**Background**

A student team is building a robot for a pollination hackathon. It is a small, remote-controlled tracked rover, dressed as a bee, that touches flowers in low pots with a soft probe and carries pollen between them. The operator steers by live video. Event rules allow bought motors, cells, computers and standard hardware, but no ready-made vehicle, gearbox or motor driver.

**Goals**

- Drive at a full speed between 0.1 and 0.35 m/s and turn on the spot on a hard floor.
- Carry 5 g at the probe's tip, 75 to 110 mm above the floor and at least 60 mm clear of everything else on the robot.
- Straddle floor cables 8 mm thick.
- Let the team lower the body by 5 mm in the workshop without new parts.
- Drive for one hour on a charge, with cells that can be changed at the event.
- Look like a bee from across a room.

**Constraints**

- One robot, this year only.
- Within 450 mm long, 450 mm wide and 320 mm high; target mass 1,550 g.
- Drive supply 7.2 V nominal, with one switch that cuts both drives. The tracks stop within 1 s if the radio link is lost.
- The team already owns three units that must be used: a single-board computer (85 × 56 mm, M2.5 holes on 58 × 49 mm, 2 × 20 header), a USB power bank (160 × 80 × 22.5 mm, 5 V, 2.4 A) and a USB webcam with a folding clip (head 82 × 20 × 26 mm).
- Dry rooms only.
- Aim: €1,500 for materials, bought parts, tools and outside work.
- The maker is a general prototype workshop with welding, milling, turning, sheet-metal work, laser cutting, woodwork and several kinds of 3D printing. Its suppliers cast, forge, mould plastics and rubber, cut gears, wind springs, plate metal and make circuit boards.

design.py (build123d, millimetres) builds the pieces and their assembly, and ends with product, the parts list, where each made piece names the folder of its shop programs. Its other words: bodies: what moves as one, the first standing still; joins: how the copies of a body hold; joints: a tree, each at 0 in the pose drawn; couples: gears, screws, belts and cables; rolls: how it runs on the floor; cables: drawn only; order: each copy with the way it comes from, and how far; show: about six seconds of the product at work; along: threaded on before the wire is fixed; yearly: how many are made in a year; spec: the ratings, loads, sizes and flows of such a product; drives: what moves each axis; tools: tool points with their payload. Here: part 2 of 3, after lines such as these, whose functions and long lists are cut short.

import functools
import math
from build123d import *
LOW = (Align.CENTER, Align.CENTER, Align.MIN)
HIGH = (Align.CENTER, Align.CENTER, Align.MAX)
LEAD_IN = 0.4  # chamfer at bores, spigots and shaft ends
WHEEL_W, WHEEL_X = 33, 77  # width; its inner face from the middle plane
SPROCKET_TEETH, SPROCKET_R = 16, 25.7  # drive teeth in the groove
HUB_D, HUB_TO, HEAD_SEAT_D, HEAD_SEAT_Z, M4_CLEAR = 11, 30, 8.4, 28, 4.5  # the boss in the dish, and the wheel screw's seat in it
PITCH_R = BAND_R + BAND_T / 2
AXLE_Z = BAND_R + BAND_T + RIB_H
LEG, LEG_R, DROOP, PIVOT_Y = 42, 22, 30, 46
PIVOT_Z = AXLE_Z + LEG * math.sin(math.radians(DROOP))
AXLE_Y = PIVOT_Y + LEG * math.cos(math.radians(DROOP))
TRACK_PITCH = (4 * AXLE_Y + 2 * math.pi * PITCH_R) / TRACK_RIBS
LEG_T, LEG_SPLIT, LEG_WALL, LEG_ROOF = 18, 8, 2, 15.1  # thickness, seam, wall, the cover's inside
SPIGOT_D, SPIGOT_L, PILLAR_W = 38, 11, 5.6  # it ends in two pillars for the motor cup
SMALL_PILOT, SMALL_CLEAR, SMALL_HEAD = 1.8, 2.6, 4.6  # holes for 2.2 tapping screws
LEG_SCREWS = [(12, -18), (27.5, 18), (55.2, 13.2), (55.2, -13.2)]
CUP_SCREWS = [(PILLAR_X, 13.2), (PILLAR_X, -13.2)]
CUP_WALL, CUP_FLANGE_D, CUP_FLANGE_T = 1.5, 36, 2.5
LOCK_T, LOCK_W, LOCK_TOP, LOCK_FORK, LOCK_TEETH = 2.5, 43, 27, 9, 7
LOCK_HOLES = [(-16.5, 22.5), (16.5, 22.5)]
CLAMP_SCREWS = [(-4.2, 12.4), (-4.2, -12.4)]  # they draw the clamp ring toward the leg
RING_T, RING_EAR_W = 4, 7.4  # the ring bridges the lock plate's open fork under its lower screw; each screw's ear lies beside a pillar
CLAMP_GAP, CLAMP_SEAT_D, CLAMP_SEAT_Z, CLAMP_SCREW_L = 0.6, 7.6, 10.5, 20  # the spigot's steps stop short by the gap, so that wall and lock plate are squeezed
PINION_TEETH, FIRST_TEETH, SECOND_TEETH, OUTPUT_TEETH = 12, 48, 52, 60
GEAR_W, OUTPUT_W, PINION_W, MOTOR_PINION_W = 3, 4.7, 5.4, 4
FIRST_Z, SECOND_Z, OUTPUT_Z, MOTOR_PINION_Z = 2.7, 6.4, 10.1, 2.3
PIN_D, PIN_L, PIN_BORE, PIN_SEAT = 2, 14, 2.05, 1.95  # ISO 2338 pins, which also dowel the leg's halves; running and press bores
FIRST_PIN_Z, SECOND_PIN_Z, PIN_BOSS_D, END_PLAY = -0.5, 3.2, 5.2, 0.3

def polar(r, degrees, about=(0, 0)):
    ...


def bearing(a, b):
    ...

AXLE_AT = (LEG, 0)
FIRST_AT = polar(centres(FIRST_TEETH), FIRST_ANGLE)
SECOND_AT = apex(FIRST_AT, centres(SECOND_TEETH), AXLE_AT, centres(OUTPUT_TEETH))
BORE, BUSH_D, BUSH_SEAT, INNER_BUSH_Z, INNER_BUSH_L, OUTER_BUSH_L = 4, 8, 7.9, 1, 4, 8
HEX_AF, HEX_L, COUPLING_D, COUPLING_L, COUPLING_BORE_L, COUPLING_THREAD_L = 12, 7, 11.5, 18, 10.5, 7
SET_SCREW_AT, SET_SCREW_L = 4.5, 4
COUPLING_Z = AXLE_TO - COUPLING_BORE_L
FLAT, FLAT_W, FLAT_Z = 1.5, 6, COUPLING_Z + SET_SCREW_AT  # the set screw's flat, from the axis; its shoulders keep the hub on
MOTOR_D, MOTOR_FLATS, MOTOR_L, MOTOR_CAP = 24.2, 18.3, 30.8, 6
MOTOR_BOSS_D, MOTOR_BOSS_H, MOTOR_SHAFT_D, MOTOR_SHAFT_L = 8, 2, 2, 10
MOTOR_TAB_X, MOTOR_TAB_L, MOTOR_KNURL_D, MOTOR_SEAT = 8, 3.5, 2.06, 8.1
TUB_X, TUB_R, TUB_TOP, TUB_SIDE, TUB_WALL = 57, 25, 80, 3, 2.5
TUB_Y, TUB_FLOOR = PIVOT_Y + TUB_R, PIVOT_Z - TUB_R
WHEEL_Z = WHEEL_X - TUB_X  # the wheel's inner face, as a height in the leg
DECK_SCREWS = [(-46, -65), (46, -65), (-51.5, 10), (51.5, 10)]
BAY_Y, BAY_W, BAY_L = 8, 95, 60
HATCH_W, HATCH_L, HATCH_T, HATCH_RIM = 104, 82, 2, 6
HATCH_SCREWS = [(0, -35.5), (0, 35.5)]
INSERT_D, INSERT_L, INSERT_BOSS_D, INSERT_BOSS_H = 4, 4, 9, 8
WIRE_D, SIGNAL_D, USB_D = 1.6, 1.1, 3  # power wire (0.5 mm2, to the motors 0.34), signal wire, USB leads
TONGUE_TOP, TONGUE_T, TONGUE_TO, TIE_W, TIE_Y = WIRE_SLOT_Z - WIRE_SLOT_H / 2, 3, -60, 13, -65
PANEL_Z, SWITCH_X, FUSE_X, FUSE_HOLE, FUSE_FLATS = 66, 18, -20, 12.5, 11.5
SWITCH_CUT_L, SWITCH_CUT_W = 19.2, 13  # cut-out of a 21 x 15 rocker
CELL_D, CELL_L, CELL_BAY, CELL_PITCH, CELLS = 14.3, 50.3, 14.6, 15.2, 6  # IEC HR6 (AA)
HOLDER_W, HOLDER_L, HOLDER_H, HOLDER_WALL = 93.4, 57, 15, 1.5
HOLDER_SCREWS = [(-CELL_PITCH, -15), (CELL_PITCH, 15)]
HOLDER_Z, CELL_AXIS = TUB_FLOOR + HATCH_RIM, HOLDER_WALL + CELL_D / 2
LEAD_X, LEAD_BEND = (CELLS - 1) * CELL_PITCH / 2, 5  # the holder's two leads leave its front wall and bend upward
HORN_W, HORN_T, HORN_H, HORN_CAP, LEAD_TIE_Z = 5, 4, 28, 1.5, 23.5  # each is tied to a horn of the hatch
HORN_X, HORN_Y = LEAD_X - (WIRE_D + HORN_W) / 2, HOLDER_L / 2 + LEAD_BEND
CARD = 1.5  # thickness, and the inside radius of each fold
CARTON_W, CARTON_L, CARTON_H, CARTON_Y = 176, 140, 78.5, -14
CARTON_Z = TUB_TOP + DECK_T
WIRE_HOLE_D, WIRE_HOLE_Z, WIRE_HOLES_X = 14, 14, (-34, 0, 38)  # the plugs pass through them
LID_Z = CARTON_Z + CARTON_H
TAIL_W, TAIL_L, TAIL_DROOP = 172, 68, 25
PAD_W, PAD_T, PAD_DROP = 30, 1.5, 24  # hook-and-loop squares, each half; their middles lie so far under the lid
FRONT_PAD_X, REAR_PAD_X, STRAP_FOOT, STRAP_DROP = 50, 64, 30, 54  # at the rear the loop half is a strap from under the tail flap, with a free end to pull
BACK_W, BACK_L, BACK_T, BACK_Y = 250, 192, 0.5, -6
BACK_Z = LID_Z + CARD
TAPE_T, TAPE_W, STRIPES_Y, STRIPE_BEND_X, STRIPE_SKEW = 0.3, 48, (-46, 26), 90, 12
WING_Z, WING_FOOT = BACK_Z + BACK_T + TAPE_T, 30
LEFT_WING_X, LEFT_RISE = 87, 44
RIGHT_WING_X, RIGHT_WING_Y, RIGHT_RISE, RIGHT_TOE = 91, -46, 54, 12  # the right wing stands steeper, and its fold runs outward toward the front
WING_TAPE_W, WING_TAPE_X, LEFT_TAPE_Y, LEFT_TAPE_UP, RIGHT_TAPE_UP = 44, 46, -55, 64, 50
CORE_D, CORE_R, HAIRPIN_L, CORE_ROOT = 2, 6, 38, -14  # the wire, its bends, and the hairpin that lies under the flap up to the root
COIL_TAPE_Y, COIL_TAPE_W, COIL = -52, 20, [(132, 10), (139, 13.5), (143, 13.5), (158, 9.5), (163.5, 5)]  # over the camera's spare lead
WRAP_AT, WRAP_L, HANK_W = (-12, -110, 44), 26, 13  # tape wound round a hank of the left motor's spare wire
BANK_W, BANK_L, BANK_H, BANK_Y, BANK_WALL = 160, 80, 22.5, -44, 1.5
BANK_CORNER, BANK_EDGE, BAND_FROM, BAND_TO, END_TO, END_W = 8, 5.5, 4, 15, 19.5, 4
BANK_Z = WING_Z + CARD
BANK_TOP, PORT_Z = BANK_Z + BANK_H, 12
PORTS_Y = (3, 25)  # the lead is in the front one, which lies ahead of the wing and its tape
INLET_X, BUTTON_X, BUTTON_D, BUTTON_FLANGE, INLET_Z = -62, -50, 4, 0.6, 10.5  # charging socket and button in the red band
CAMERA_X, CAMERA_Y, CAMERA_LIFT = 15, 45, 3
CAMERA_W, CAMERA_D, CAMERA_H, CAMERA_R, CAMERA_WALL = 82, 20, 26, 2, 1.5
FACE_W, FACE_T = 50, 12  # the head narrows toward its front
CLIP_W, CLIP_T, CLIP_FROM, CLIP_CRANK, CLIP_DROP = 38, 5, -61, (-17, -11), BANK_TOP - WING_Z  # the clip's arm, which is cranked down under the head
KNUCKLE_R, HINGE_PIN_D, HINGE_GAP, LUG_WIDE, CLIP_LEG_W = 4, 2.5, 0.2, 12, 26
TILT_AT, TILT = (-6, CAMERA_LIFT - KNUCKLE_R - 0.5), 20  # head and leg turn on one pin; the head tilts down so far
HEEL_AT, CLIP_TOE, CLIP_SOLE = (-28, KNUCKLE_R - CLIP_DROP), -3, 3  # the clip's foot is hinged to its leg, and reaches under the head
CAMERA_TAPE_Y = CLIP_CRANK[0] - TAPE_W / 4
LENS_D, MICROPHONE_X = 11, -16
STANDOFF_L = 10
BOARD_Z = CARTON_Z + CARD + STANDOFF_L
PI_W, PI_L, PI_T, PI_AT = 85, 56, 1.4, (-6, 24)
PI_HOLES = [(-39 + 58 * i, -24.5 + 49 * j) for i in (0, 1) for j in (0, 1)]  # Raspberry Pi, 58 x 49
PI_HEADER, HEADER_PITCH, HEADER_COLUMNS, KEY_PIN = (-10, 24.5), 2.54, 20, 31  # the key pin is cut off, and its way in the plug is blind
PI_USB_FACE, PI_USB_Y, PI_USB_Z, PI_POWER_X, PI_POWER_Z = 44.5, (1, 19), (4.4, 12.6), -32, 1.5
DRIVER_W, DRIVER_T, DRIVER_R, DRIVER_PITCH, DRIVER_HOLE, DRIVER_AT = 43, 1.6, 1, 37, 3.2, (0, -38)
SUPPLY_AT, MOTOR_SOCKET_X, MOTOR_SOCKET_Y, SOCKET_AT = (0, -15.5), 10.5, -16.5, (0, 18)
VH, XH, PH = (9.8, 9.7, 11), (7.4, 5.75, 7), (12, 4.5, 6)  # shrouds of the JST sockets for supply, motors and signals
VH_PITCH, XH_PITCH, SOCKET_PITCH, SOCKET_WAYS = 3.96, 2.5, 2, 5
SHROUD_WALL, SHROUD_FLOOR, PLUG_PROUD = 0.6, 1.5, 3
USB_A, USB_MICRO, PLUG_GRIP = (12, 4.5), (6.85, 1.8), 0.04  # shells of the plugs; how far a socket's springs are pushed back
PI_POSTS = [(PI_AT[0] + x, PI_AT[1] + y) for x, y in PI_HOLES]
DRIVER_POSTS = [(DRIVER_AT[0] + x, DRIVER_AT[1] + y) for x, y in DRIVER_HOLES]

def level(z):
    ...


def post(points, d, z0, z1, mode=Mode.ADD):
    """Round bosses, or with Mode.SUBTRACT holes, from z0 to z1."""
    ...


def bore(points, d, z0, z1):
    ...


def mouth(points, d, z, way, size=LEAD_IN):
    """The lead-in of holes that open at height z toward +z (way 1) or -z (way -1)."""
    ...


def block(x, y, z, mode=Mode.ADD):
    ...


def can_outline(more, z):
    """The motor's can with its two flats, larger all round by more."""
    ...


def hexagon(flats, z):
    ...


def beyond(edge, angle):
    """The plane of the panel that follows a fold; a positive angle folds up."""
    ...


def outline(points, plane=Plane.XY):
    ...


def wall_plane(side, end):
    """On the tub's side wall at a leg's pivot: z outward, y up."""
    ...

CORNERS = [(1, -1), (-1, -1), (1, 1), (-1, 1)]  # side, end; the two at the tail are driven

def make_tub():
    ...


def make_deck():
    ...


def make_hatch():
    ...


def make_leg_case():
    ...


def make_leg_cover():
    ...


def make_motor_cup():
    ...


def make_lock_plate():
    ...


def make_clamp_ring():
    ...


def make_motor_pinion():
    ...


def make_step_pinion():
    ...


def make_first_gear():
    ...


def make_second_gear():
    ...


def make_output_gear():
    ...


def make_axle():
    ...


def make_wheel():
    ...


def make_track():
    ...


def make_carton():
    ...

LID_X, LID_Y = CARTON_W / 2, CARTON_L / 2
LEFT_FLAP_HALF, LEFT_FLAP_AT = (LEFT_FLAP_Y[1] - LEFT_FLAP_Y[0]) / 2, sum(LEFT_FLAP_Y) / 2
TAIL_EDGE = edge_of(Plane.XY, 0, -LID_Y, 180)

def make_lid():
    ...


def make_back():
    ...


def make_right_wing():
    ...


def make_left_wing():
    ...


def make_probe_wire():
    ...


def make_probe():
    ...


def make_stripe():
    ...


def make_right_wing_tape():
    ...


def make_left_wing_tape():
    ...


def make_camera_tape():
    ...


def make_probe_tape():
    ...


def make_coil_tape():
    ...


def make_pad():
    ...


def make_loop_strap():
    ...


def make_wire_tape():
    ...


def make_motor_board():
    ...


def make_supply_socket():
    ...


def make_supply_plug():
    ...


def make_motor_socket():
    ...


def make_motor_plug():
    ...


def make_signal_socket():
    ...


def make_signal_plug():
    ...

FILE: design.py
# ---------------------------------------------------------------- bought units

def make_motor():
    with BuildPart() as motor:
        extrude(can_outline(0, 0), MOTOR_CAP - MOTOR_L)
        fillet(motor.faces().sort_by(Axis.Z)[-1].edges(), 0.9)
        extrude(can_outline(-0.5, MOTOR_CAP - MOTOR_L), -MOTOR_CAP)
        post([(0, 0)], MOTOR_BOSS_D, -MOTOR_L - MOTOR_TAB_L / 2, MOTOR_BOSS_H)
        bore([(0, 0)], MOTOR_SHAFT_D + 0.04, -MOTOR_L + 1, MOTOR_BOSS_H)
        with Locations((-MOTOR_TAB_X, 0, -MOTOR_L), (MOTOR_TAB_X, 0, -MOTOR_L)):
            Box(0.4, 2.4, MOTOR_TAB_L, align=HIGH)
    return motor.part


def make_motor_shaft():
    with BuildPart() as shaft:
        post([(0, 0)], MOTOR_SHAFT_D, -MOTOR_L + 1.1, MOTOR_SHAFT_L)
        chamfer(shaft.edges().group_by(Axis.Z)[-1], 0.2)
        post([(0, 0)], MOTOR_KNURL_D, MOTOR_PINION_Z, MOTOR_PINION_Z + MOTOR_PINION_W)  # straight knurl for the pinion
    return shaft.part


def make_capacitor():
    with BuildPart() as capacitor:
        Cylinder(2.4, 1.8)
        fillet(capacitor.edges().filter_by(GeomType.CIRCLE), 0.7)
        Cylinder(0.25, 2 * MOTOR_TAB_X - 0.4, rotation=(0, 90, 0))
    return capacitor.part


def make_bush(length):
    with BuildPart() as bush:
        post([(0, 0)], BUSH_D, 0, length)
        bore([(0, 0)], BORE, 0, length)
        chamfer(bush.edges().filter_by(GeomType.CIRCLE), 0.2)
    return bush.part


def make_gear_pin():
    with BuildPart() as pin:
        post([(0, 0)], PIN_D, 0, PIN_L)
        chamfer(pin.edges().filter_by(GeomType.CIRCLE), 0.2)
    return pin.part


def make_hub():
    with BuildPart() as hub:
        extrude(hexagon(HEX_AF, COUPLING_L - HEX_L), HEX_L)
        chamfer(hub.edges().group_by(Axis.Z)[-1], LEAD_IN)
        post([(0, 0)], COUPLING_D, 0, COUPLING_L - HEX_L)
        bore([(0, 0)], BORE, 0, COUPLING_BORE_L)
        mouth([(0, 0)], BORE, 0, -1)
        bore([(0, 0)], 3.3, 0, COUPLING_L)
        bore([(0, 0)], 4, COUPLING_L - COUPLING_THREAD_L, COUPLING_L)  # M4
        with Locations(Location((0, 0, SET_SCREW_AT), (0, 90, 0))):
            Cylinder(2, COUPLING_D, align=LOW, mode=Mode.SUBTRACT)  # M4
    return hub.part


def make_hub_screw():
    with BuildPart() as screw:
        post([(0, 0)], 4, -SET_SCREW_L, 0)
        chamfer(screw.edges().group_by(Axis.Z)[0], 0.45)
        extrude(hexagon(2, 0), -1.5, mode=Mode.SUBTRACT)
    return screw.part


def cross_recess(d, top):
    with Locations((0, 0, top)), PolarLocations(0, 2, angular_range=180):
        Box(0.9 * d, 0.22 * d, 0.9 * d, mode=Mode.SUBTRACT)


def make_pan_screw(d, length, head, high, point):
    with BuildPart() as screw:
        post([(0, 0)], head, 0, high)
        fillet(screw.edges().group_by(Axis.Z)[-1], 0.5 * high)
        post([(0, 0)], d, point - length, 0)
        with Locations((0, 0, -length)):
            Cone(max(d / 2 - point, 0.2), d / 2, point, align=LOW)
        cross_recess(d, high)
    return screw.part


def make_lock_screw():
    with BuildPart() as screw:
        Cone(1.5, 3.36, 1.86, align=HIGH)
        post([(0, 0)], 3, -6, -1.86)
        with BuildSketch():
            RegularPolygon(1, 6, major_radius=False)
        extrude(amount=-1.2, mode=Mode.SUBTRACT)
    return screw.part


def make_clamp_screw():
    with BuildPart() as screw:  # z = 0 is the underside of its captive washer
        post([(0, 0)], 7, 0, 0.5)
        with Locations((0, 0, 0.5)):
            add(make_pan_screw(3, CLAMP_SCREW_L, 5.6, 2.4, 0.35))
    return screw.part


def drawn_tie(wide, high):
    with BuildPart() as tie:  # drawn tight, its tail cut off
        with BuildSketch(Plane.XZ):
            RectangleRounded(wide + 2, high + 2, 1.5)
            Rectangle(wide, high, mode=Mode.SUBTRACT)
        extrude(amount=1.25, both=True)
        block((-2.2, 2.2), (-2.2, 2.2), (high / 2, high / 2 + 3.8))
    return tie.part


def make_cable_tie():
    return drawn_tie(TIE_W, TONGUE_T + WIRE_D)  # round the tongue and the six wires


def make_lead_tie():
    return drawn_tie(HORN_T, HORN_W + WIRE_D)  # round a horn and its lead


def make_insert():
    with BuildPart() as insert:
        post([(0, 0)], INSERT_D, -INSERT_L, 0)
        bore([(0, 0)], 3, -INSERT_L, 0)
    return insert.part


def make_standoff(thread, flats):
    with BuildPart() as standoff:
        with BuildSketch():
            RegularPolygon(flats / 2, 6, major_radius=False)
            Circle(thread / 2, mode=Mode.SUBTRACT)
        extrude(amount=STANDOFF_L)
    return standoff.part


CELL_PLACES = [((k - (CELLS - 1) / 2) * CELL_PITCH, 1 - 2 * (k % 2)) for k in range(CELLS)]  # x, and the way that its plus points
CELL_PLUS, EYELET_D = HOLDER_L / 2 - HOLDER_WALL - 0.8, 2


def make_cell_holder():
    inner_x, inner_y = HOLDER_W / 2 - 1, HOLDER_L / 2 - HOLDER_WALL
    with BuildPart() as holder:
        with BuildSketch():
            RectangleRounded(HOLDER_W, HOLDER_L, 1)
        extrude(amount=HOLDER_H)
        block((-inner_x, inner_x), (-inner_y, inner_y), (HOLDER_WALL, HOLDER_H), Mode.SUBTRACT)
        block((-inner_x, inner_x), (-5, 5), (HOLDER_WALL, CELL_AXIS + 3.2))  # clips that reach over each cell's middle
        with Locations(*[Location((x, 0, HOLDER_WALL + CELL_BAY / 2 + 0.01), (90, 0, 0)) for x, _ in CELL_PLACES]):
            Cylinder(CELL_BAY / 2, 10, mode=Mode.SUBTRACT)
        bore(HOLDER_SCREWS, SMALL_CLEAR, 0, HOLDER_WALL)
        with Locations(*[Location((x, side * inner_y, CELL_AXIS), (-90 * side, 0, 0)) for x, _ in CELL_PLACES for side in (1, -1)]):
            Cylinder(EYELET_D / 2, HOLDER_WALL, align=LOW, mode=Mode.SUBTRACT)
    return holder.part


def make_cell_contacts():
    wall = HOLDER_L / 2 - HOLDER_WALL
    with BuildPart() as contacts:
        with Locations(*[Location((x, 0, CELL_AXIS), (-90 * way, 0, 0)) for x, way in CELL_PLACES]):
            with Locations((0, 0, CELL_PLUS)):
                Cylinder(3, wall - CELL_PLUS, align=LOW)
            with Locations((0, 0, -wall)):  # a conical spring, 7 long when free, pressed to 2.9 by the cell
                Cone(4.5, 3, wall + CELL_PLUS - CELL_L, align=LOW)
                Cone(3.9, 2.4, wall + CELL_PLUS - CELL_L, align=LOW, mode=Mode.SUBTRACT)
                Cylinder(4.4, 0.3, align=LOW)
            with Locations(Pos(0, 0, wall), FLIP * Pos(0, 0, wall)):  # eyelets through the end walls
                Cylinder(EYELET_D / 2, HOLDER_WALL, align=LOW)
                with Locations((0, 0, HOLDER_WALL)):
                    Cylinder(EYELET_D, 0.3, align=LOW)
    return contacts.part


def make_cell():
    with BuildPart() as cell:
        post([(0, 0)], CELL_D, 0, CELL_L - 1.2)
        chamfer(cell.edges().filter_by(GeomType.CIRCLE), 0.4)
        post([(0, 0)], 5.1, CELL_L - 1.2, CELL_L)
    return cell.part


SWITCH_DEPTH, SWITCH_TAB_L, SWITCH_TABS, ROCKER_TILT = 12.5, 7.5, (0, 7), 10


def make_switch():
    end = SWITCH_CUT_L / 2 - 0.2
    with BuildPart() as switch:
        Box(21, 15, 2, align=LOW)
        fillet(switch.edges().filter_by(Axis.Z), 1)
        chamfer(switch.faces().sort_by(Axis.Z)[-1].edges(), 0.5)
        Box(SWITCH_CUT_L - 0.3, SWITCH_CUT_W - 0.3, SWITCH_DEPTH, align=HIGH)
        with BuildSketch(Plane.XZ):  # snap wedges
            Polygon((end, -8), (end + 0.75, -TUB_WALL - 0.4), (end, -TUB_WALL + 0.2), align=None)
            mirror(about=Plane.YZ)
        extrude(amount=2.9, both=True)
        with Locations((0, 0, -4.6)):
            Box(SWITCH_CUT_L - 2.3, SWITCH_CUT_W - 1.7, 10, align=LOW, mode=Mode.SUBTRACT)
        with Locations(Location((0, 0, 1), (90, 0, 0))):
            Cylinder(0.65, SWITCH_CUT_W - 0.8, mode=Mode.SUBTRACT)
        with Locations(*[(x, 0, -SWITCH_DEPTH) for x in SWITCH_TABS]):
            Box(0.8, 4.8, SWITCH_TAB_L, align=HIGH)
    return switch.part


def make_rocker():
    r = SWITCH_CUT_L / 2 - 1.3
    rise = 1.3 + r * math.tan(math.radians(ROCKER_TILT))
    with BuildPart() as rocker:
        with BuildSketch(Plane.XZ):
            Circle(r)
            Polygon((0, 1.3), (-r, rise), (-r, -2), (r, -2), (r, rise), align=None, mode=Mode.INTERSECT)
        extrude(amount=SWITCH_CUT_W / 2 - 1, both=True)
        Cylinder(0.6, SWITCH_CUT_W - 0.9, rotation=(90, 0, 0))
    return rocker.part


FUSE_D, FUSE_L, FUSE_DEPTH, FUSE_BODY = 5, 20, 17, 20  # IEC 60127, 5 x 20
CAP_THREAD, CAP_THREAD_L = 8, 6


def make_fuse_holder():
    r = FUSE_HOLE / 2 - 0.1
    with BuildPart() as holder:
        post([(0, 0)], 15, 0, 3)
        with BuildSketch():
            Circle(r)
            Rectangle(FUSE_FLATS - 0.3, FUSE_HOLE, mode=Mode.INTERSECT)
        extrude(amount=-FUSE_BODY)
        with BuildSketch(Plane.YZ):  # snap wedges
            Polygon((r - 0.5, -8), (r + 0.6, -TUB_WALL - 0.4), (r - 0.5, -TUB_WALL + 0.4), align=None)
            mirror(about=Plane.YZ)
        extrude(amount=1, both=True)
        bore([(0, 0)], FUSE_D + 0.1, -FUSE_DEPTH, 3)
        bore([(0, 0)], CAP_THREAD, 1 - CAP_THREAD_L, 3)
        with Locations((-4, 0, -FUSE_BODY), (4, 0, -FUSE_BODY)):
            Box(0.5, 2.8, 5, align=HIGH)
    return holder.part


def make_fuse():
    with BuildPart() as fuse:
        post([(0, 0)], FUSE_D - 0.4, 0, FUSE_L)
        post([(0, 0)], FUSE_D, 0, 5)
        post([(0, 0)], FUSE_D, FUSE_L - 5, FUSE_L)
    return fuse.part


def make_fuse_cap():
    with BuildPart() as cap:
        post([(0, 0)], 12, 0, 6)
        chamfer(cap.edges().group_by(Axis.Z)[-1], 0.8)
        block((-6, 6), (-0.6, 0.6), (4.5, 6), Mode.SUBTRACT)
        post([(0, 0)], CAP_THREAD, -CAP_THREAD_L, 0)
        bore([(0, 0)], FUSE_D + 0.1, -CAP_THREAD_L, 0)
    return cap.part


def make_computer():
    with BuildPart() as board:
        with BuildSketch():
            RectangleRounded(PI_W, PI_L, 3)
        extrude(amount=-PI_T)
        bore(PI_HOLES, 2.75, -PI_T, 0)
    return board.part


CARD_SLOT_X = -PI_W / 2 + 13


def make_computer_ports():
    with BuildPart() as ports:
        for y in PI_USB_Y:
            block((PI_USB_FACE - 17.3, PI_USB_FACE), (y - 6.6, y + 6.6), (0, 15.8))
            with Locations(*[(PI_USB_FACE, y, z) for z in PI_USB_Z]):
                Box(2 * 9, USB_A[0] + 0.04, USB_A[1] - PLUG_GRIP, mode=Mode.SUBTRACT)
        block((PI_USB_FACE - 21.3, PI_USB_FACE), (-25.7, -9.8), (0, 13.5))  # network
        block((PI_USB_FACE - 14, PI_USB_FACE), (-23.6, -11.9), (2.5, 10.5), Mode.SUBTRACT)
        block((-18, -3), (-PI_L / 2 - 1.5, -PI_L / 2 + 10), (0, 6.2))  # HDMI
        block((-17.4, -3.6), (-PI_L / 2 - 1.5, -PI_L / 2 + 5), (1.2, 5.6), Mode.SUBTRACT)
        block((PI_POWER_X - 3.8, PI_POWER_X + 3.8), (-PI_L / 2 - 1, -PI_L / 2 + 4.6), (0, 2 * PI_POWER_Z))
        with Locations((PI_POWER_X, -PI_L / 2 - 1, PI_POWER_Z)):
            Box(USB_MICRO[0] + 0.04, 2 * 4.5, USB_MICRO[1] - PLUG_GRIP, mode=Mode.SUBTRACT)
        block((-PI_W / 2 + 2, CARD_SLOT_X + 1), (-6.2, 6.2), (-PI_T - 1.5, -PI_T))  # card slot
        block((-PI_W / 2, CARD_SLOT_X), (-5.52, 5.52), (-PI_T - 1.1 + PLUG_GRIP, -PI_T - 0.3), Mode.SUBTRACT)
    return ports.part


def header_pin(number):
    column, row = divmod(number - 1, 2)
    return (column - (HEADER_COLUMNS - 1) / 2) * HEADER_PITCH, (row - 0.5) * HEADER_PITCH


HEADER_WAYS = [header_pin(number) for number in range(1, 2 * HEADER_COLUMNS + 1) if number != KEY_PIN]


def make_computer_chips():
    with BuildPart() as chips:
        block((-22.5, -8.5), (-4, 10), (0, 1.2))  # processor
        block((10, 19), (2, 11), (0, 1))  # USB and network
        block((1, 4), (-27, -5), (0, 5.5))  # ribbon sockets
        block((-40, -37), (-11, 11), (0, 5.5))
        block((8, 14.5), (-PI_L / 2, -15), (0, 6))  # sound jack
        with Locations(PI_HEADER):
            Box(HEADER_COLUMNS * HEADER_PITCH, 2 * HEADER_PITCH, 2.5, align=LOW)
            with Locations(*HEADER_WAYS):
                Box(0.64, 0.64, 8.5, align=LOW)
    return chips.part


def make_memory_card():
    with BuildPart() as card:
        block((-15, 0), (-5.5, 5.5), (-0.4, 0.4))
    return card.part


def make_header_plug():
    with BuildPart() as plug:
        Box(HEADER_COLUMNS * HEADER_PITCH, 2 * HEADER_PITCH, 14, align=LOW)
        with Locations(*HEADER_WAYS):
            Box(0.66, 0.64 - PLUG_GRIP, 7, align=LOW, mode=Mode.SUBTRACT)
    return plug.part


def usb_plug(shell, out, grip):
    """A straight plug that points to +z, with the grip's front 2 mm off the socket at z = 0."""
    with BuildPart() as plug:
        with Locations((0, 0, -2)):
            Box(*grip, align=HIGH)
            fillet(plug.edges().filter_by(Axis.Z), 2)
            Box(*shell, out + 2, align=LOW)
        with Locations((0, 0, -2 - grip[2])):
            Cone(2.2, 3, 6, align=HIGH)
    return plug.part


def make_camera_plug():
    return usb_plug(USB_A, 9, (15, 7.6, 16))


def make_micro_plug():
    return usb_plug(USB_MICRO, 4.5, (10.6, 7, 14))


def make_bank_plug():
    with BuildPart() as plug:  # angled: the lead leaves along -x
        block((-8, 8), (-4, 4), (-11, -1))
        fillet(plug.edges().filter_by(Axis.X), 2)
        block((-USB_A[0] / 2, USB_A[0] / 2), (-USB_A[1] / 2, USB_A[1] / 2), (-1, 10))
        with Locations(Location((-8, 0, -6), (0, 90, 0))):
            Cone(2.2, 3, 4, align=HIGH)
    return plug.part


def bank_body(inset):
    with BuildPart() as body:
        with BuildSketch(level(inset)):
            RectangleRounded(BANK_W - 2 * inset, BANK_L - 2 * inset, BANK_CORNER - inset)
        extrude(amount=BANK_H - 2 * inset)
        fillet(body.edges().group_by(Axis.Z)[-1], BANK_EDGE - inset)
        fillet(body.edges().group_by(Axis.Z)[0], BAND_FROM - 0.5 - inset)
    return body.part


@functools.cache
def bank_shell():
    with BuildPart() as shell:
        add(bank_body(0))
        add(bank_body(BANK_WALL), mode=Mode.SUBTRACT)
        with Locations(*[(-BANK_W / 2, y, PORT_Z) for y in PORTS_Y]):
            Box(6, USB_A[0] + 1, USB_A[1] + 1, mode=Mode.SUBTRACT)
        with Locations((INLET_X, -BANK_L / 2, INLET_Z)):
            Box(USB_MICRO[0] + 1, 6, USB_MICRO[1] + 1, mode=Mode.SUBTRACT)
        with Locations(Location((BUTTON_X, -BANK_L / 2, INLET_Z), (90, 0, 0))):
            Cylinder(BUTTON_D / 2 + 0.1, 6, mode=Mode.SUBTRACT)
    return shell.part


def bank_piece(profile):
    with BuildPart() as piece:
        add(bank_shell())
        extrude(outline(profile, Plane.XZ), BANK_L, both=True, mode=Mode.INTERSECT)
    return piece.part


BANK_SEAM = [(-BANK_W, END_TO), (END_W - BANK_W / 2, END_TO), (2 * END_W - BANK_W / 2, BAND_TO), (BANK_W / 2 - 2 * END_W, BAND_TO), (BANK_W / 2 - END_W, END_TO), (BANK_W, END_TO)]


def make_bank_base():
    return bank_piece([(-BANK_W, -1), (BANK_W, -1), (BANK_W, BAND_FROM), (-BANK_W, BAND_FROM)])


def make_bank_frame():
    return bank_piece([*BANK_SEAM, (BANK_W, BAND_FROM), (-BANK_W, BAND_FROM)])


def make_bank_cover():
    return bank_piece([*BANK_SEAM, (BANK_W, BANK_H + 1), (-BANK_W, BANK_H + 1)])


def make_bank_cells():
    d, length, count, first = 18.4, 65, 6, -32
    with BuildPart() as cells:  # six 18650 cells between two welded strips
        with Locations(*[Location((first + k * (d + 0.6), 0, BANK_WALL + d / 2), (90, 0, 0)) for k in range(count)]):
            Cylinder(d / 2, length)
        with Locations(*[(first + (count - 1) * (d + 0.6) / 2, side * (length / 2 + 0.1), BANK_WALL + d / 2) for side in (1, -1)]):
            Box(count * d, 0.2, 6)
    return cells.part


def make_bank_board():
    end, rear, top = BANK_WALL - BANK_W / 2, BANK_WALL - BANK_L / 2, PORT_Z - 3
    with BuildPart() as board:  # charger, protection and 5 V converter
        block((end, end + 33), (-31, 31), (top - 1.2, top))
        post([(end + 28, -25), (end + 28, 25)], 4, BANK_WALL, top - 1.2)
        post([(end + 22, -16)], 11, top, top + 6)
        block((INLET_X - 6, end + 33), (rear, -31), (top - 1.2, top))
        block((INLET_X - 3.8, INLET_X + 3.8), (rear, rear + 5.6), (top, top + 3))
        with Locations((INLET_X, rear, INLET_Z)):
            Box(USB_MICRO[0], 2 * 4, USB_MICRO[1], mode=Mode.SUBTRACT)
        block((BUTTON_X - 3, BUTTON_X + 3), (rear + BUTTON_FLANGE, rear + 4), (top, top + 3.5))
        for y in PORTS_Y:
            block((end, end + 12), (y - 6.6, y + 6.6), (top, top + 6))
            with Locations((end, y, PORT_Z)):
                Box(2 * (10 - BANK_WALL), USB_A[0] + 0.04, USB_A[1] - PLUG_GRIP, mode=Mode.SUBTRACT)
    return board.part


def make_bank_button():
    with BuildPart() as button:  # it works a switch on the board, and is drawn at rest
        post([(0, 0)], BUTTON_D, -BANK_WALL, 0.4)
        fillet(button.edges().group_by(Axis.Z)[-1], 0.3)
        block((-BUTTON_D, BUTTON_D), (PORT_Z - 3 - INLET_Z, BUTTON_D / 2), (-BANK_WALL - BUTTON_FLANGE, -BANK_WALL))
    return button.part


CAMERA_SEAM, LENS_Z, CAMERA_LEAD = CAMERA_D / 2 - FACE_T, CAMERA_LIFT + CAMERA_H / 2, (-14, CAMERA_LIFT + 8)


def camera_outline(inset, y, wide=CAMERA_W):
    with BuildSketch(Plane((0, y, LENS_Z), (-1, 0, 0), (0, 1, 0))) as shape:
        RectangleRounded(wide - 2 * inset, CAMERA_H - 2 * inset, CAMERA_R - inset)
    return shape.sketch


def across(at, d, wide, mode=Mode.ADD):
    """A knuckle, pin or bore of the clip's hinges, along x."""
    with Locations(Location((0, *at), (0, 90, 0))):
        Cylinder(d / 2, wide, mode=mode)


def make_camera_shell():
    with BuildPart() as shell:
        extrude(camera_outline(0, -CAMERA_D / 2), CAMERA_D - FACE_T)
        chamfer(shell.edges().group_by(Axis.Y)[0], 1)
        extrude(camera_outline(CAMERA_WALL, CAMERA_WALL - CAMERA_D / 2), CAMERA_D, mode=Mode.SUBTRACT)
        with Locations(Location((CAMERA_LEAD[0], -CAMERA_D / 2, CAMERA_LEAD[1]), (90, 0, 0))):
            Cylinder(USB_D / 2 + 0.1, 4, mode=Mode.SUBTRACT)
        across(TILT_AT, 2 * KNUCKLE_R, LUG_WIDE)  # the lug that it tilts on
        block((-LUG_WIDE / 2, LUG_WIDE / 2), (TILT_AT[0] - 3, TILT_AT[0] + 3), (TILT_AT[1], CAMERA_LIFT))
        across(TILT_AT, HINGE_PIN_D + 0.06, CLIP_W, Mode.SUBTRACT)
    return shell.part


def make_camera_face():
    front, inside = CAMERA_D / 2, CAMERA_D / 2 - CAMERA_WALL
    with BuildPart() as face:
        loft([camera_outline(0, CAMERA_SEAM), camera_outline(0, front, FACE_W)], ruled=True)
        loft([camera_outline(CAMERA_WALL, CAMERA_SEAM, CAMERA_W - CAMERA_WALL), camera_outline(CAMERA_WALL, inside, FACE_W + CAMERA_WALL)], ruled=True, mode=Mode.SUBTRACT)
        with BuildSketch(Plane((0, front, LENS_Z), (1, 0, 0), (0, -1, 0))):
            Circle(LENS_D / 2)
            with Locations((MICROPHONE_X, 0)), GridLocations(3, 3, 3, 3):
                Circle(0.6)
        extrude(amount=FACE_T, mode=Mode.SUBTRACT)
    return face.part


CAMERA_BOARD_Y, CAMERA_BOARD_T = -5, 1.2


def make_camera_board():
    with BuildPart() as board:
        extrude(camera_outline(CAMERA_WALL, CAMERA_BOARD_Y), CAMERA_BOARD_T)
    return board.part


def make_camera_lens():
    foot = CAMERA_BOARD_Y + CAMERA_BOARD_T
    length = CAMERA_D / 2 - 0.5 - foot
    with BuildPart() as lens:
        with Locations(Location((0, foot, LENS_Z), (-90, 0, 0))):
            Box(13, 13, 4, align=LOW)
            Cylinder(LENS_D / 2 - 0.05, length, align=LOW)
            with Locations((0, 0, length)):
                Cone(1.5, 4, 1.5, align=HIGH, mode=Mode.SUBTRACT)
    return lens.part


def fork(at, wide):
    """Room between two knuckles for the next leaf of the clip."""
    reach = KNUCKLE_R + 2
    block((-wide / 2 - HINGE_GAP, wide / 2 + HINGE_GAP), (at[0] - reach, at[0] + reach), (at[1] - reach, at[1] + reach), Mode.SUBTRACT)


def make_camera_clip():
    (upper, lower), (y, z) = CLIP_CRANK, TILT_AT
    top = z + KNUCKLE_R - 0.5
    with BuildPart() as clip:  # the arm: its rear end lies on the power bank, its front end is forked round the leg
        with BuildSketch(Plane.YZ) as side:
            Polygon((CLIP_FROM, 0), (upper - 1, 0), (lower - 1, top - CLIP_T), (y, top - CLIP_T), (y, top), (lower, top), (upper, CLIP_T), (CLIP_FROM, CLIP_T), align=None)
            fillet(side.vertices().group_by(Axis.X)[0], 1)
        extrude(amount=CLIP_W / 2, both=True)
        across(TILT_AT, 2 * KNUCKLE_R, CLIP_W)
        fork(TILT_AT, CLIP_LEG_W)
        across(TILT_AT, HINGE_PIN_D, CLIP_W, Mode.SUBTRACT)
    return clip.part


def make_camera_leg():
    with BuildPart() as leg:
        with BuildSketch(Plane.YZ):
            with Locations((Vector(TILT_AT) + Vector(HEEL_AT)) / 2):
                Rectangle(math.dist(TILT_AT, HEEL_AT), CLIP_T - 1, rotation=bearing(HEEL_AT, TILT_AT))
            with Locations(TILT_AT, HEEL_AT):
                Circle(KNUCKLE_R - HINGE_GAP)
                Circle(HINGE_PIN_D / 2, mode=Mode.SUBTRACT)
        extrude(amount=CLIP_LEG_W / 2, both=True)
        fork(TILT_AT, LUG_WIDE)
    return leg.part


def make_camera_foot():
    with BuildPart() as foot:  # it stands on the front stripe
        block((-CLIP_W / 2, CLIP_W / 2), (HEEL_AT[0], CLIP_TOE), (-CLIP_DROP, CLIP_SOLE - CLIP_DROP))
        fillet(foot.edges().filter_by(Axis.Z).group_by(Axis.Y)[-1], KNUCKLE_R)
        across(HEEL_AT, 2 * KNUCKLE_R, CLIP_W)
        fork(HEEL_AT, CLIP_LEG_W)
        across(HEEL_AT, HINGE_PIN_D, CLIP_W, Mode.SUBTRACT)
    return foot.part


def make_camera_pin():
    with BuildPart() as pin:
        across((0, 0), HINGE_PIN_D, CLIP_W)
        chamfer(pin.edges().filter_by(GeomType.CIRCLE), 0.2)
    return pin.part


# ---------------------------------------------------------------- places

def leg_place(side, end):
    way = polar(1, -DROOP)
    return Plane((side * TUB_X, end * PIVOT_Y, PIVOT_Z), (0, end * way[0], way[1]), (side, 0, 0)).location


def wheel_place(side, end):
    """On the axle, turned so that the track's lugs fall between the wheel's teeth."""
    middle = math.pi * PITCH_R / 2 if end > 0 else 1.5 * math.pi * PITCH_R + 2 * AXLE_Y
    lug = math.degrees((round(middle / TRACK_PITCH) * TRACK_PITCH - middle) / PITCH_R)
    y, z = polar(1, lug + 180 / SPROCKET_TEETH + 90 - 90 * end)
    return Plane((side * TUB_X, end * AXLE_Y, AXLE_Z), (0, y, z), (side, 0, 0)).location


def meshed(turn, a, b, teeth):
    """The angle of a gear at b that meshes with a pinion at a, whose angle is turn."""
    line = bearing(a, b)
    return line + 180 + 180 / teeth - (turn - line) * PINION_TEETH / teeth


LEGS = [leg_place(*corner) for corner in CORNERS]
DRIVEN = LEGS[:2]
HUBS = [wheel_place(*corner) for corner in CORNERS]
FIRST_TURN = meshed(0, (0, 0), FIRST_AT, FIRST_TEETH)
SECOND_TURN = meshed(0, FIRST_AT, SECOND_AT, SECOND_TEETH)
OUTPUT_TURN = meshed(0, SECOND_AT, AXLE_AT, OUTPUT_TEETH)
FLIP = Rot(180, 0, 0)
HATCH, HOLDER = Pos(0, BAY_Y, TUB_FLOOR), Pos(0, BAY_Y, HOLDER_Z)
SWITCH, FUSE = (Plane((x, TUB_Y, PANEL_Z), (1, 0, 0), (0, 1, 0)).location for x in (SWITCH_X, FUSE_X))
LID = Pos(0, CARTON_Y, LID_Z)

FLAP_PADS = [*[LID * Location((side * FRONT_PAD_X, LID_Y), 90) for side in (1, -1)], LID * Location((-LID_X, LEFT_FLAP_AT), 180)]
REAR_PADS = [LID * Location((side * REAR_PAD_X, -LID_Y), -90) for side in (1, -1)]
TAIL_END = LID * beyond(TAIL_EDGE, -TAIL_DROOP).location * Pos(0, TAIL_L, 0)
PI = Pos(*PI_AT, BOARD_Z + PI_T)
DRIVER = Pos(*DRIVER_AT, BOARD_Z + DRIVER_T)
SUPPLY = DRIVER * Pos(*SUPPLY_AT)
OUTLETS = [DRIVER * Pos(side * MOTOR_SOCKET_X, MOTOR_SOCKET_Y) for side in (1, -1)]
SOCKET = DRIVER * Pos(*SOCKET_AT)
HEADER_PLUG = PI * Pos(*PI_HEADER, 2.5)
CAMERA_PLUG = PI * Plane((PI_USB_FACE, PI_USB_Y[0], PI_USB_Z[1]), (0, 1, 0), (-1, 0, 0)).location
MICRO_PLUG = PI * Plane((PI_POWER_X, -PI_L / 2 - 1, PI_POWER_Z), (1, 0, 0), (0, 1, 0)).location
BANK = Pos(0, BANK_Y, BANK_Z)
BANK_PLUG = BANK * Plane((-BANK_W / 2, PORTS_Y[1], PORT_Z), (0, 1, 0), (1, 0, 0)).location
CAMERA = Pos(CAMERA_X, CAMERA_Y, BANK_TOP)

if __name__ == "__main__":
    case, cover, lock, axle, wheel, track = make_leg_case(), make_leg_cover(), make_lock_plate(), make_axle(), make_wheel(), make_track()
    motor_pinion, step_pinion, first_gear, second_gear, output_gear = make_motor_pinion(), make_step_pinion(), make_first_gear(), make_second_gear(), make_output_gear()
    motor, motor_shaft, cup, capacitor, pin = make_motor(), make_motor_shaft(), make_motor_cup(), make_capacitor(), make_gear_pin()
    ring, clamp_screw, coupling, hub_screw, wheel_screw = make_clamp_ring(), make_clamp_screw(), make_hub(), make_hub_screw(), make_pan_screw(4, 10, 8, 3.1, 0.48)
    motor_socket, motor_plug, lead_tie, pad, loop_strap = make_motor_socket(), make_motor_plug(), make_lead_tie(), make_pad(), make_loop_strap()
    inner_bush, outer_bush, insert, cell, stripe = make_bush(INNER_BUSH_L), make_bush(OUTER_BUSH_L), make_insert(), make_cell(), make_stripe()
    leg_screw, short_screw = (make_pan_screw(2.2, length, 4.2, 1.8, 1.8) for length in (13, 9.5))
    deck_screw, lock_screw = make_pan_screw(2.9, 13, 5.5, 2.4, 2.3), make_lock_screw()
    m3x6, m3x8 = (make_pan_screw(3, length, 5.6, 2.4, 0.35) for length in (6, 8))
    m25x6, m25x8 = (make_pan_screw(2.5, length, 5, 2.1, 0.3) for length in (6, 8))
    pi_standoff, driver_standoff, camera_pin = make_standoff(2.5, 5), make_standoff(3, 5.5), make_camera_pin()
    assembly = Compound(children=[
        Pos() * make_tub(),  # Tub-1
        Pos(0, 0, TUB_TOP) * make_deck(),  # Deck-1
        *[Pos(x, y, CARTON_Z) * deck_screw for x, y in DECK_SCREWS],  # Deck screw
        *[leg * case for leg in LEGS],  # Leg case
        *[leg * cover for leg in LEGS],  # Leg cover
        *[leg * Pos(x, y, LEG_WALL) * FLIP * leg_screw for leg in LEGS for x, y in LEG_SCREWS],  # Leg screw
        *[leg * Pos(*AXLE_AT, INNER_BUSH_Z) * inner_bush for leg in LEGS],  # Inner bush
        *[leg * Pos(*AXLE_AT, LEG_ROOF) * outer_bush for leg in LEGS],  # Outer bush
        *[wall_plane(*c).location * Pos(0, 0, -TUB_SIDE - LOCK_T) * lock for c in CORNERS],  # Lock plate
        *[wall_plane(*c).location * Pos(x, y, -0.04) * lock_screw for c in CORNERS for x, y in LOCK_HOLES],  # Lock screw
        *[leg * Pos(0, 0, -TUB_SIDE - LOCK_T - RING_T) * ring for leg in LEGS],  # Clamp ring
        *[leg * Pos(x, y, CLAMP_SEAT_Z) * clamp_screw for leg in LEGS for x, y in CLAMP_SCREWS],  # Clamp screw
        *[leg * motor for leg in DRIVEN],  # Motor
        *[leg * motor_shaft for leg in DRIVEN],  # Motor shaft
        *[leg * Pos(0, 0, -MOTOR_L - 2.9) * capacitor for leg in DRIVEN],  # Capacitor
        *[leg * Pos(0, 0, -SPIGOT_L) * cup for leg in DRIVEN],  # Motor cup
        *[leg * Pos(x, y, -SPIGOT_L - CUP_FLANGE_T) * FLIP * short_screw for leg in DRIVEN for x, y in CUP_SCREWS],  # Cup screw
        *[leg * Pos(0, 0, MOTOR_PINION_Z) * motor_pinion for leg in DRIVEN],  # Motor pinion
        *[leg * Pos(*at, z) * pin for leg in LEGS for at, z in ((FIRST_AT, FIRST_PIN_Z), (SECOND_AT, SECOND_PIN_Z))],  # Gear pin
        *[leg * Pos(*at, z) * step_pinion for leg in DRIVEN for at, z in ((FIRST_AT, FIRST_Z), (SECOND_AT, SECOND_Z))],  # Step pinion
        *[leg * Location((*FIRST_AT, FIRST_Z), FIRST_TURN) * first_gear for leg in DRIVEN],  # First gear
        *[leg * Location((*SECOND_AT, SECOND_Z), SECOND_TURN) * second_gear for leg in DRIVEN],  # Second gear
        *[leg * Location((*AXLE_AT, OUTPUT_Z + OUTPUT_W), OUTPUT_TURN) * FLIP * output_gear for leg in DRIVEN],  # Output gear
        *[hub * axle for hub in HUBS],  # Axle
        *[hub * Pos(0, 0, COUPLING_Z) * coupling for hub in HUBS],  # Hub
        *[hub * Location((FLAT + SET_SCREW_L, 0, FLAT_Z), (0, 90, 0)) * hub_screw for hub in HUBS],  # Hub screw
        *[hub * Pos(0, 0, WHEEL_Z) * wheel for hub in HUBS],  # Wheel
        *[hub * Pos(0, 0, WHEEL_Z + HEAD_SEAT_Z) * wheel_screw for hub in HUBS],  # Wheel screw
        *[Plane((side * (WHEEL_X + WHEEL_W / 2), 0, AXLE_Z), (0, 1, 0), (1, 0, 0)).location * track for side in (1, -1)],  # Track
        HATCH * make_hatch(),  # Hatch-1
        *[HATCH * Pos(x, y) * FLIP * insert for x, y in HATCH_SCREWS],  # Insert
        *[HATCH * Pos(x, y, -HATCH_T) * FLIP * m3x8 for x, y in HATCH_SCREWS],  # Hatch screw
        HOLDER * make_cell_holder(),  # Cell holder-1
        HOLDER * make_cell_contacts(),  # Cell contacts-1
        *[HOLDER * Pos(x, y, HOLDER_WALL) * short_screw for x, y in HOLDER_SCREWS],  # Holder screw
        *[HOLDER * Location((x, way * (CELL_PLUS - CELL_L), CELL_AXIS + 0.02), (-90 * way, 0, 0)) * cell for x, way in CELL_PLACES],  # Cell
        *[HATCH * Plane((side * (HORN_X + WIRE_D / 2), HORN_Y, LEAD_TIE_Z), (0, 1, 0), (-side, 0, 0)).location * lead_tie for side in (1, -1)],  # Lead tie
        SWITCH * make_switch(),  # Switch-1
        SWITCH * Location((0, 0, 1), (0, ROCKER_TILT, 0)) * make_rocker(),  # Rocker-1
        FUSE * make_fuse_holder(),  # Fuse holder-1
        FUSE * Pos(0, 0, -FUSE_DEPTH) * make_fuse(),  # Fuse-1
        FUSE * Pos(0, 0, FUSE_L - FUSE_DEPTH) * make_fuse_cap(),  # Fuse cap-1
        Pos(0, TIE_Y, TONGUE_TOP + (WIRE_D - TONGUE_T) / 2) * make_cable_tie(),  # Cable tie-1
        Pos(0, CARTON_Y, CARTON_Z) * make_carton(),  # Carton-1
        *[Pos(x, y, CARTON_Z + CARD) * pi_standoff for x, y in PI_POSTS],  # Computer standoff
        *[Pos(x, y, TUB_TOP) * FLIP * m25x8 for x, y in PI_POSTS],  # Computer post screw
        *[Pos(x, y, BOARD_Z + PI_T) * m25x6 for x, y in PI_POSTS],  # Computer screw
        *[Pos(x, y, CARTON_Z + CARD) * driver_standoff for x, y in DRIVER_POSTS],  # Board standoff
        *[Pos(x, y, TUB_TOP) * FLIP * m3x8 for x, y in DRIVER_POSTS],  # Board post screw
        *[Pos(x, y, BOARD_Z + DRIVER_T) * m3x6 for x, y in DRIVER_POSTS],  # Board screw
        PI * make_computer(),  # Computer-1
        PI * make_computer_ports(),  # Computer ports-1
        PI * make_computer_chips(),  # Computer chips-1
        PI * Pos(CARD_SLOT_X, 0, -PI_T - 0.7) * make_memory_card(),  # Memory card-1
        Pos(*DRIVER_AT, BOARD_Z) * make_motor_board(),  # Motor board-1
        SUPPLY * make_supply_socket(),  # Supply socket-1
        SUPPLY * make_supply_plug(),  # Supply plug-1
        *[place * motor_socket for place in OUTLETS],  # Motor socket
        *[place * motor_plug for place in OUTLETS],  # Motor plug
        SOCKET * make_signal_socket(),  # Signal socket-1
        SOCKET * make_signal_plug(),  # Signal plug-1
        HEADER_PLUG * make_header_plug(),  # Header plug-1
        CAMERA_PLUG * make_camera_plug(),  # Camera plug-1
        MICRO_PLUG * make_micro_plug(),  # Micro plug-1
        *[place * pad for place in FLAP_PADS + REAR_PADS],  # Hook pad
        *[place * Pos(PAD_T, 0) * pad for place in FLAP_PADS],  # Loop pad
        *[place * loop_strap for place in REAR_PADS],  # Loop strap
        LID * make_lid(),  # Lid-1
        TAIL_END * make_probe_wire(),  # Probe wire-1
        TAIL_END * make_probe(),  # Probe-1
        TAIL_END * Pos(CORE_R, CORE_ROOT - TAPE_W / 2) * FLIP * make_probe_tape(),  # Probe tape-1
        Pos(0, BACK_Y, BACK_Z) * make_back(),  # Back-1
        *[Pos(0, y, BACK_Z) * stripe for y in STRIPES_Y],  # Stripe
        Location((RIGHT_WING_X, RIGHT_WING_Y, WING_Z), -90 - RIGHT_TOE) * make_right_wing(),  # Right wing-1
        Location((-LEFT_WING_X, 0, WING_Z), 90) * make_left_wing(),  # Left wing-1
        BANK * make_bank_base(),  # Bank base-1
        BANK * make_bank_frame(),  # Bank frame-1
        BANK * make_bank_cover(),  # Bank cover-1
        BANK * make_bank_cells(),  # Bank cells-1
        BANK * make_bank_board(),  # Bank board-1
        BANK * Location((BUTTON_X, -BANK_L / 2, INLET_Z), (90, 0, 0)) * make_bank_button(),  # Bank button-1
        BANK_PLUG * make_bank_plug(),  # Bank plug-1
        Pos(0, RIGHT_WING_Y, BANK_Z) * make_right_wing_tape(),  # Right wing tape-1
        Location((0, LEFT_TAPE_Y, BANK_Z), 180) * make_left_wing_tape(),  # Left wing tape-1
        CAMERA * make_camera_clip(),  # Camera clip-1
        CAMERA * make_camera_leg(),  # Camera leg-1
        CAMERA * make_camera_foot(),  # Camera foot-1
        *[CAMERA * Pos(0, *at) * camera_pin for at in (TILT_AT, HEEL_AT)],  # Camera pin
        CAMERA * make_camera_shell(),  # Camera shell-1
        CAMERA * make_camera_face(),  # Camera face-1
        CAMERA * make_camera_board(),  # Camera board-1
        CAMERA * make_camera_lens(),  # Camera lens-1
        CAMERA * Pos(0, CAMERA_TAPE_Y, -CLIP_DROP) * make_camera_tape(),  # Camera tape-1
        Pos(0, COIL_TAPE_Y, BACK_Z) * make_coil_tape(),  # Coil tape-1
        Pos(*WRAP_AT) * make_wire_tape(),  # Wire tape-1
    ])


# ---------------------------------------------------------------- product

def point(place, *at):
    return list((place * Pos(*at)).position)


def way(place, *along):
    return [b - a for a, b in zip(point(place, 0, 0, 0), point(place, *along))]


def lead(d, finish, start, leaves, between, arrives, end, body="frame"):
    """A cable from start, which lies on body, to end, with its directions there, through the points between."""
    points = [Vector(*p) for p in (start, *between, end)]
    steps = [(b - a).normalized() for a, b in zip(points, points[1:])]
    ways = [Vector(*leaves), *[a + b for a, b in zip(steps, steps[1:])], Vector(*arrives)]
    return {"d": d, "finish": finish, "through": [["frame" if k else body, list(p), list(w.normalized())] for k, (p, w) in enumerate(zip(points, ways))]}


RED, BLACK = "red pvc", "black pvc"
SIGNAL_COLOURS = ["white", "grey", "black", "blue", "green"]
HEADER_PINS = [32, 33, 34, 35, 38]  # left: GPIO 12 and 13; ground; right: GPIO 19 and 20
WALL_Y, HOLE_Z = CARTON_Y - CARTON_L / 2, CARTON_Z + WIRE_HOLE_Z


def plug_way(place, pitch, shroud, pole):
    return point(place, pole * pitch / 2, 0, shroud[2] + PLUG_PROUD)


def supply_way(pole):
    return plug_way(SUPPLY, VH_PITCH, VH, pole)


def motor_way(k, pole):
    return plug_way(OUTLETS[k], XH_PITCH, XH, pole)


def power_wire(finish, start, leaves, between, end, hole_x):
    """Its last stretch goes through the carton's rear wall, and in an arch down into its plug."""
    x, y, z = end
    arch = [(hole_x, WALL_Y - 4, HOLE_Z - 1), (hole_x, WALL_Y + 4, HOLE_Z + 2), ((2 * hole_x + x) / 3, WALL_Y + 12, z + 4), ((hole_x + 5 * x) / 6, y - 10, z + 13), (x, y - 1, z + 7)]
    return lead(WIRE_D, finish, start, leaves, [*between, *arch], (0, 0, -1), end)


def motor_tab(k, pole):
    return point(LEGS[k], pole * MOTOR_TAB_X, 0, -MOTOR_L - MOTOR_TAB_L), way(LEGS[k], 0, 0, -1)


def fuse_tab(x):
    return point(FUSE, x, 0, -FUSE_BODY - 5)


def switch_tab(k):
    return point(SWITCH, SWITCH_TABS[k], 0, -SWITCH_DEPTH - SWITCH_TAB_L)


def holder_lead(k):
    return point(HOLDER, CELL_PLACES[k][0], HOLDER_L / 2, CELL_AXIS)


def up_horn(side):
    """A cell lead's way round its bend, up through its tie, and back over the cells."""
    x, y, z = side * LEAD_X, BAY_Y + HORN_Y, HOLDER_Z + CELL_AXIS + LEAD_BEND
    bend = [(x, *polar(LEAD_BEND, a, (y - LEAD_BEND, z))) for a in (-70, -50, -30, -10)]
    return [*bend, (x, y, z + 2), (x, y, TUB_FLOOR + HORN_H - 2), (x, y - 2.5, 58), (x, y - 9, 60)]


def wrapped(side, drop, lean):
    """A wire's way down through the tape, round a loop that hangs by drop under it and leans to the left, and up again."""
    x, y, z = WRAP_AT
    r, low = HANK_W / 2, -WRAP_L / 2 - drop
    down = [(r, WRAP_L / 2 + 4), (r, WRAP_L / 2), (r, 0), (r, 2 - WRAP_L / 2)]
    loop = [*down, *[polar(r, a, (-lean, low + r)) for a in (-35, -90, -145, -180)], *[(-a, b) for a, b in down[::-1]]]
    return [(x + a, y + side * WIRE_D * 0.6, z + b) for a, b in loop]


def turn_of_coil(x, y, r, z):
    """Half a turn of the camera's spare lead about x, y: at the coil's rear end, or with a negative r at its front."""
    return [(*polar(r, 180 + a, (x, y)), z) for a in range(0, 181, 45)]


def over_tongue(way):
    """A wire's run over the tongue and out through the tail's slot; the six lie side by side, ways 0 to 5 from the left."""
    return [(2 * way - 5, y, TONGUE_TOP + WIRE_D / 2 + lift) for y, lift in ((TONGUE_TO + 1, 0), (TIE_Y, 0), (-TUB_Y - 2, 0.5))]


def signal_wire(k):
    row = (HEADER_PINS[k] - 1) % 2
    start = point(SOCKET, (k - (SOCKET_WAYS - 1) / 2) * SOCKET_PITCH, 0, PH[2] + PLUG_PROUD)
    end = point(HEADER_PLUG, *header_pin(HEADER_PINS[k]), 14)
    x = (start[0] + end[0]) / 2
    return lead(SIGNAL_D, f"{SIGNAL_COLOURS[k]} pvc", start, (0, 0, 1), [(start[0], start[1] + 9, 126), (x, 14, 138 + 4 * row), (end[0], end[1] - 10, 130 + 4 * row)], (0, 0, -1), end)


LEFT_HOLE, MIDDLE_HOLE, RIGHT_HOLE = WIRE_HOLES_X

# Motor rail, 7.2 V: six NiMH AA cells (0.3 ohm with holder and wires) - red wire - 3.15 A slow fuse, against shorts - rocker switch (the stop: it cuts
#   both drives) - keyed supply plug; black wire back. Fuse holder and switch take push-on sleeves on their tabs
#   Each motor, with 100 nF across its tabs, hangs by a red and a black wire and a keyed plug on a bridge of four MOSFETs (30 V, 4 A) with a TC4426 gate
#   driver (4.5 to 18 V), behind a resettable fuse of its own that holds 0.75 A, the rated load, and opens within seconds above 1.5 A.
#   A stalled motor takes 2.1 A, two take 3.9 A and leave the rail 6.0 V; nearly flat cells (6.3 V) still give each 1.7 A and the rail 5.3 V.
# Computer rail, 5 V, 2.4 A: power bank - USB lead - micro-B socket. It is cut by the bank's button, or by pulling the bank's plug, which stands clear of the wing.
#   The camera (0.25 A) is fed and read through its own USB lead. The bank is charged in place, through the socket in its rear side.
# Signals, 3.3 V: two inputs a motor (pulled low while the computer starts, which brakes it) and ground, from the keyed header plug to the keyed socket. No brakes, encoders or fans.
# The two cell leads are tied to the hatch and lie in loops over the cells, so that the hatch can be taken out with its holder.
cables = [
    lead(WIRE_D, RED, holder_lead(0), (0, 1, 0), [*up_horn(-1), (-38, 15, 58), (-39, -5, 58), (-30, -14, 61), (-21, -5, 64), (-24, 25, 66)], (0, 1, 0), fuse_tab(-4)),
    lead(WIRE_D, RED, fuse_tab(4), (0, -1, 0), [(1, 34, PANEL_Z)], (0, 1, 0), switch_tab(0)),
    power_wire(RED, switch_tab(1), (0, -1, 0), [(14, 22, 66), (-1, -10, 65), (-1, -44, 59), *over_tongue(2), (-2, -94, 62), (-3, -101, 82)], supply_way(-1), MIDDLE_HOLE - 2),
    power_wire(BLACK, holder_lead(CELLS - 1), (0, 1, 0), [*up_horn(1), (38, 12, 57), (39, -4, 57), (30, -13, 57), (21, -4, 57), (21, 9, 57), (12, 18, 57), (3, 9, 57), (1, -30, 58),
                                                          *over_tongue(3), (2, -90, 66), (3, -98, 84)], supply_way(1), MIDDLE_HOLE + 2),
    power_wire(RED, *motor_tab(0, -1), [(11, -39, 60), (4, -45, 62), *over_tongue(4), (2, -92, 48), (7, -100, 32), (28, -98, 37), (48, -92, 60), (44, -97, 84)], motor_way(0, 1), RIGHT_HOLE + 2),
    power_wire(BLACK, *motor_tab(0, 1), [(13, -50, 45), (8, -42, 42), (6, -35, 43.5), (5.5, -32, 50), (5.5, -35, 55.5), (5, -44, 57.5), *over_tongue(5), (11, -90, 53), (26, -98, 50), (37, -98, 66), (36, -97, 85)], motor_way(0, -1), RIGHT_HOLE - 2),
    power_wire(RED, *motor_tab(1, -1), [(-11, -39, 60), (-4, -45, 62), *over_tongue(1), (-3, -88, 67), (-4, -101, 72), (-5, -109, 68), *wrapped(-1, 14, 4), (-23, -107, 74), (-34, -97, 86)], motor_way(1, -1), LEFT_HOLE - 2),
    power_wire(BLACK, *motor_tab(1, 1), [(-13, -50, 45), (-8, -42, 42), (-6, -35, 43.5), (-5.5, -32, 50), (-5.5, -35, 55.5), (-5, -44, 57.5), *over_tongue(0), (-7, -88, 64), (-8, -99, 69.5), (-6.5, -106, 66.5), *wrapped(1, 11, 0), (-21, -103, 74), (-29, -96, 88)], motor_way(1, 1), LEFT_HOLE + 2),
    *[signal_wire(k) for k in range(SOCKET_WAYS)],
    lead(USB_D, BLACK, point(BANK_PLUG, -12, 0, -6), (0, -1, 0),
         [(-86, -55, 178), (-86, -78, 183), (-87, -92, 194), (-87, -107, 200), (-88, -121, 197), (-90, -126, 185), (-93, -117, 168), (-98, -100, 158), (-103, -78, 153), (-95, -63.5, 152), (-80, -62, 150), (-58, -64, 128), (-44, -54, 103)],
         way(MICRO_PLUG, 0, 0, 1), point(MICRO_PLUG, 0, 0, -22)),
    lead(USB_D, BLACK, point(CAMERA, CAMERA_LEAD[0], -CAMERA_D / 2 + 2, CAMERA_LEAD[1]), (0, -1, 0),
         [(1.3, 31, 199.2), (7, 22.5, 203), (18, 17, 211), (36, 14, 222), (56, 14, 229), (77, 18, 226), (93, 25, 213), (101, 28, 194), (107, 23, 175), (124, -8, 168), (129, -45, 166),
          *turn_of_coil(145, -82, 16, 166), (161, -55, 166), *turn_of_coil(147, -27, -14, 167), (133, -52, 169),
          *turn_of_coil(145, -76, 12, 170), (157, -57, 169), *turn_of_coil(145, -37, -12, 171), (137, -55, 173), (142, -84, 175), (141, -101, 167), (140, -97, 146),
          (137, -81, 114), (134, -76, 80), (131, -83, 60), (128, -103, 57), (126, -121, 75), (122, -126, 95), (114, -118, 115), (105, -100, 134), (101, -82, 150), (93, -71.5, 154), (77, -68, 153),
          (63, -52, 147), (68, -10, 136), (81, 20, 121)],
         way(CAMERA_PLUG, 0, 0, 1), point(CAMERA_PLUG, 0, 0, -24), "camera tilt"),
]


def copies(name, *numbers):
    return [f"{name}-{n}" for n in numbers]


def several(name, count, group=0):
    return copies(name, *range(group * count + 1, group * count + count + 1))


def put(names, towards=None, travel=20, **more):
    step = {"put": [names] if isinstance(names, str) else names, **more}
    return {**step, "from": list(towards), "travel": travel} if towards else step


UP, DOWN, AHEAD, ASTERN = (0, 0, 1), (0, 0, -1), (0, 1, 0), (0, -1, 0)
SIDES = ["right", "left"]
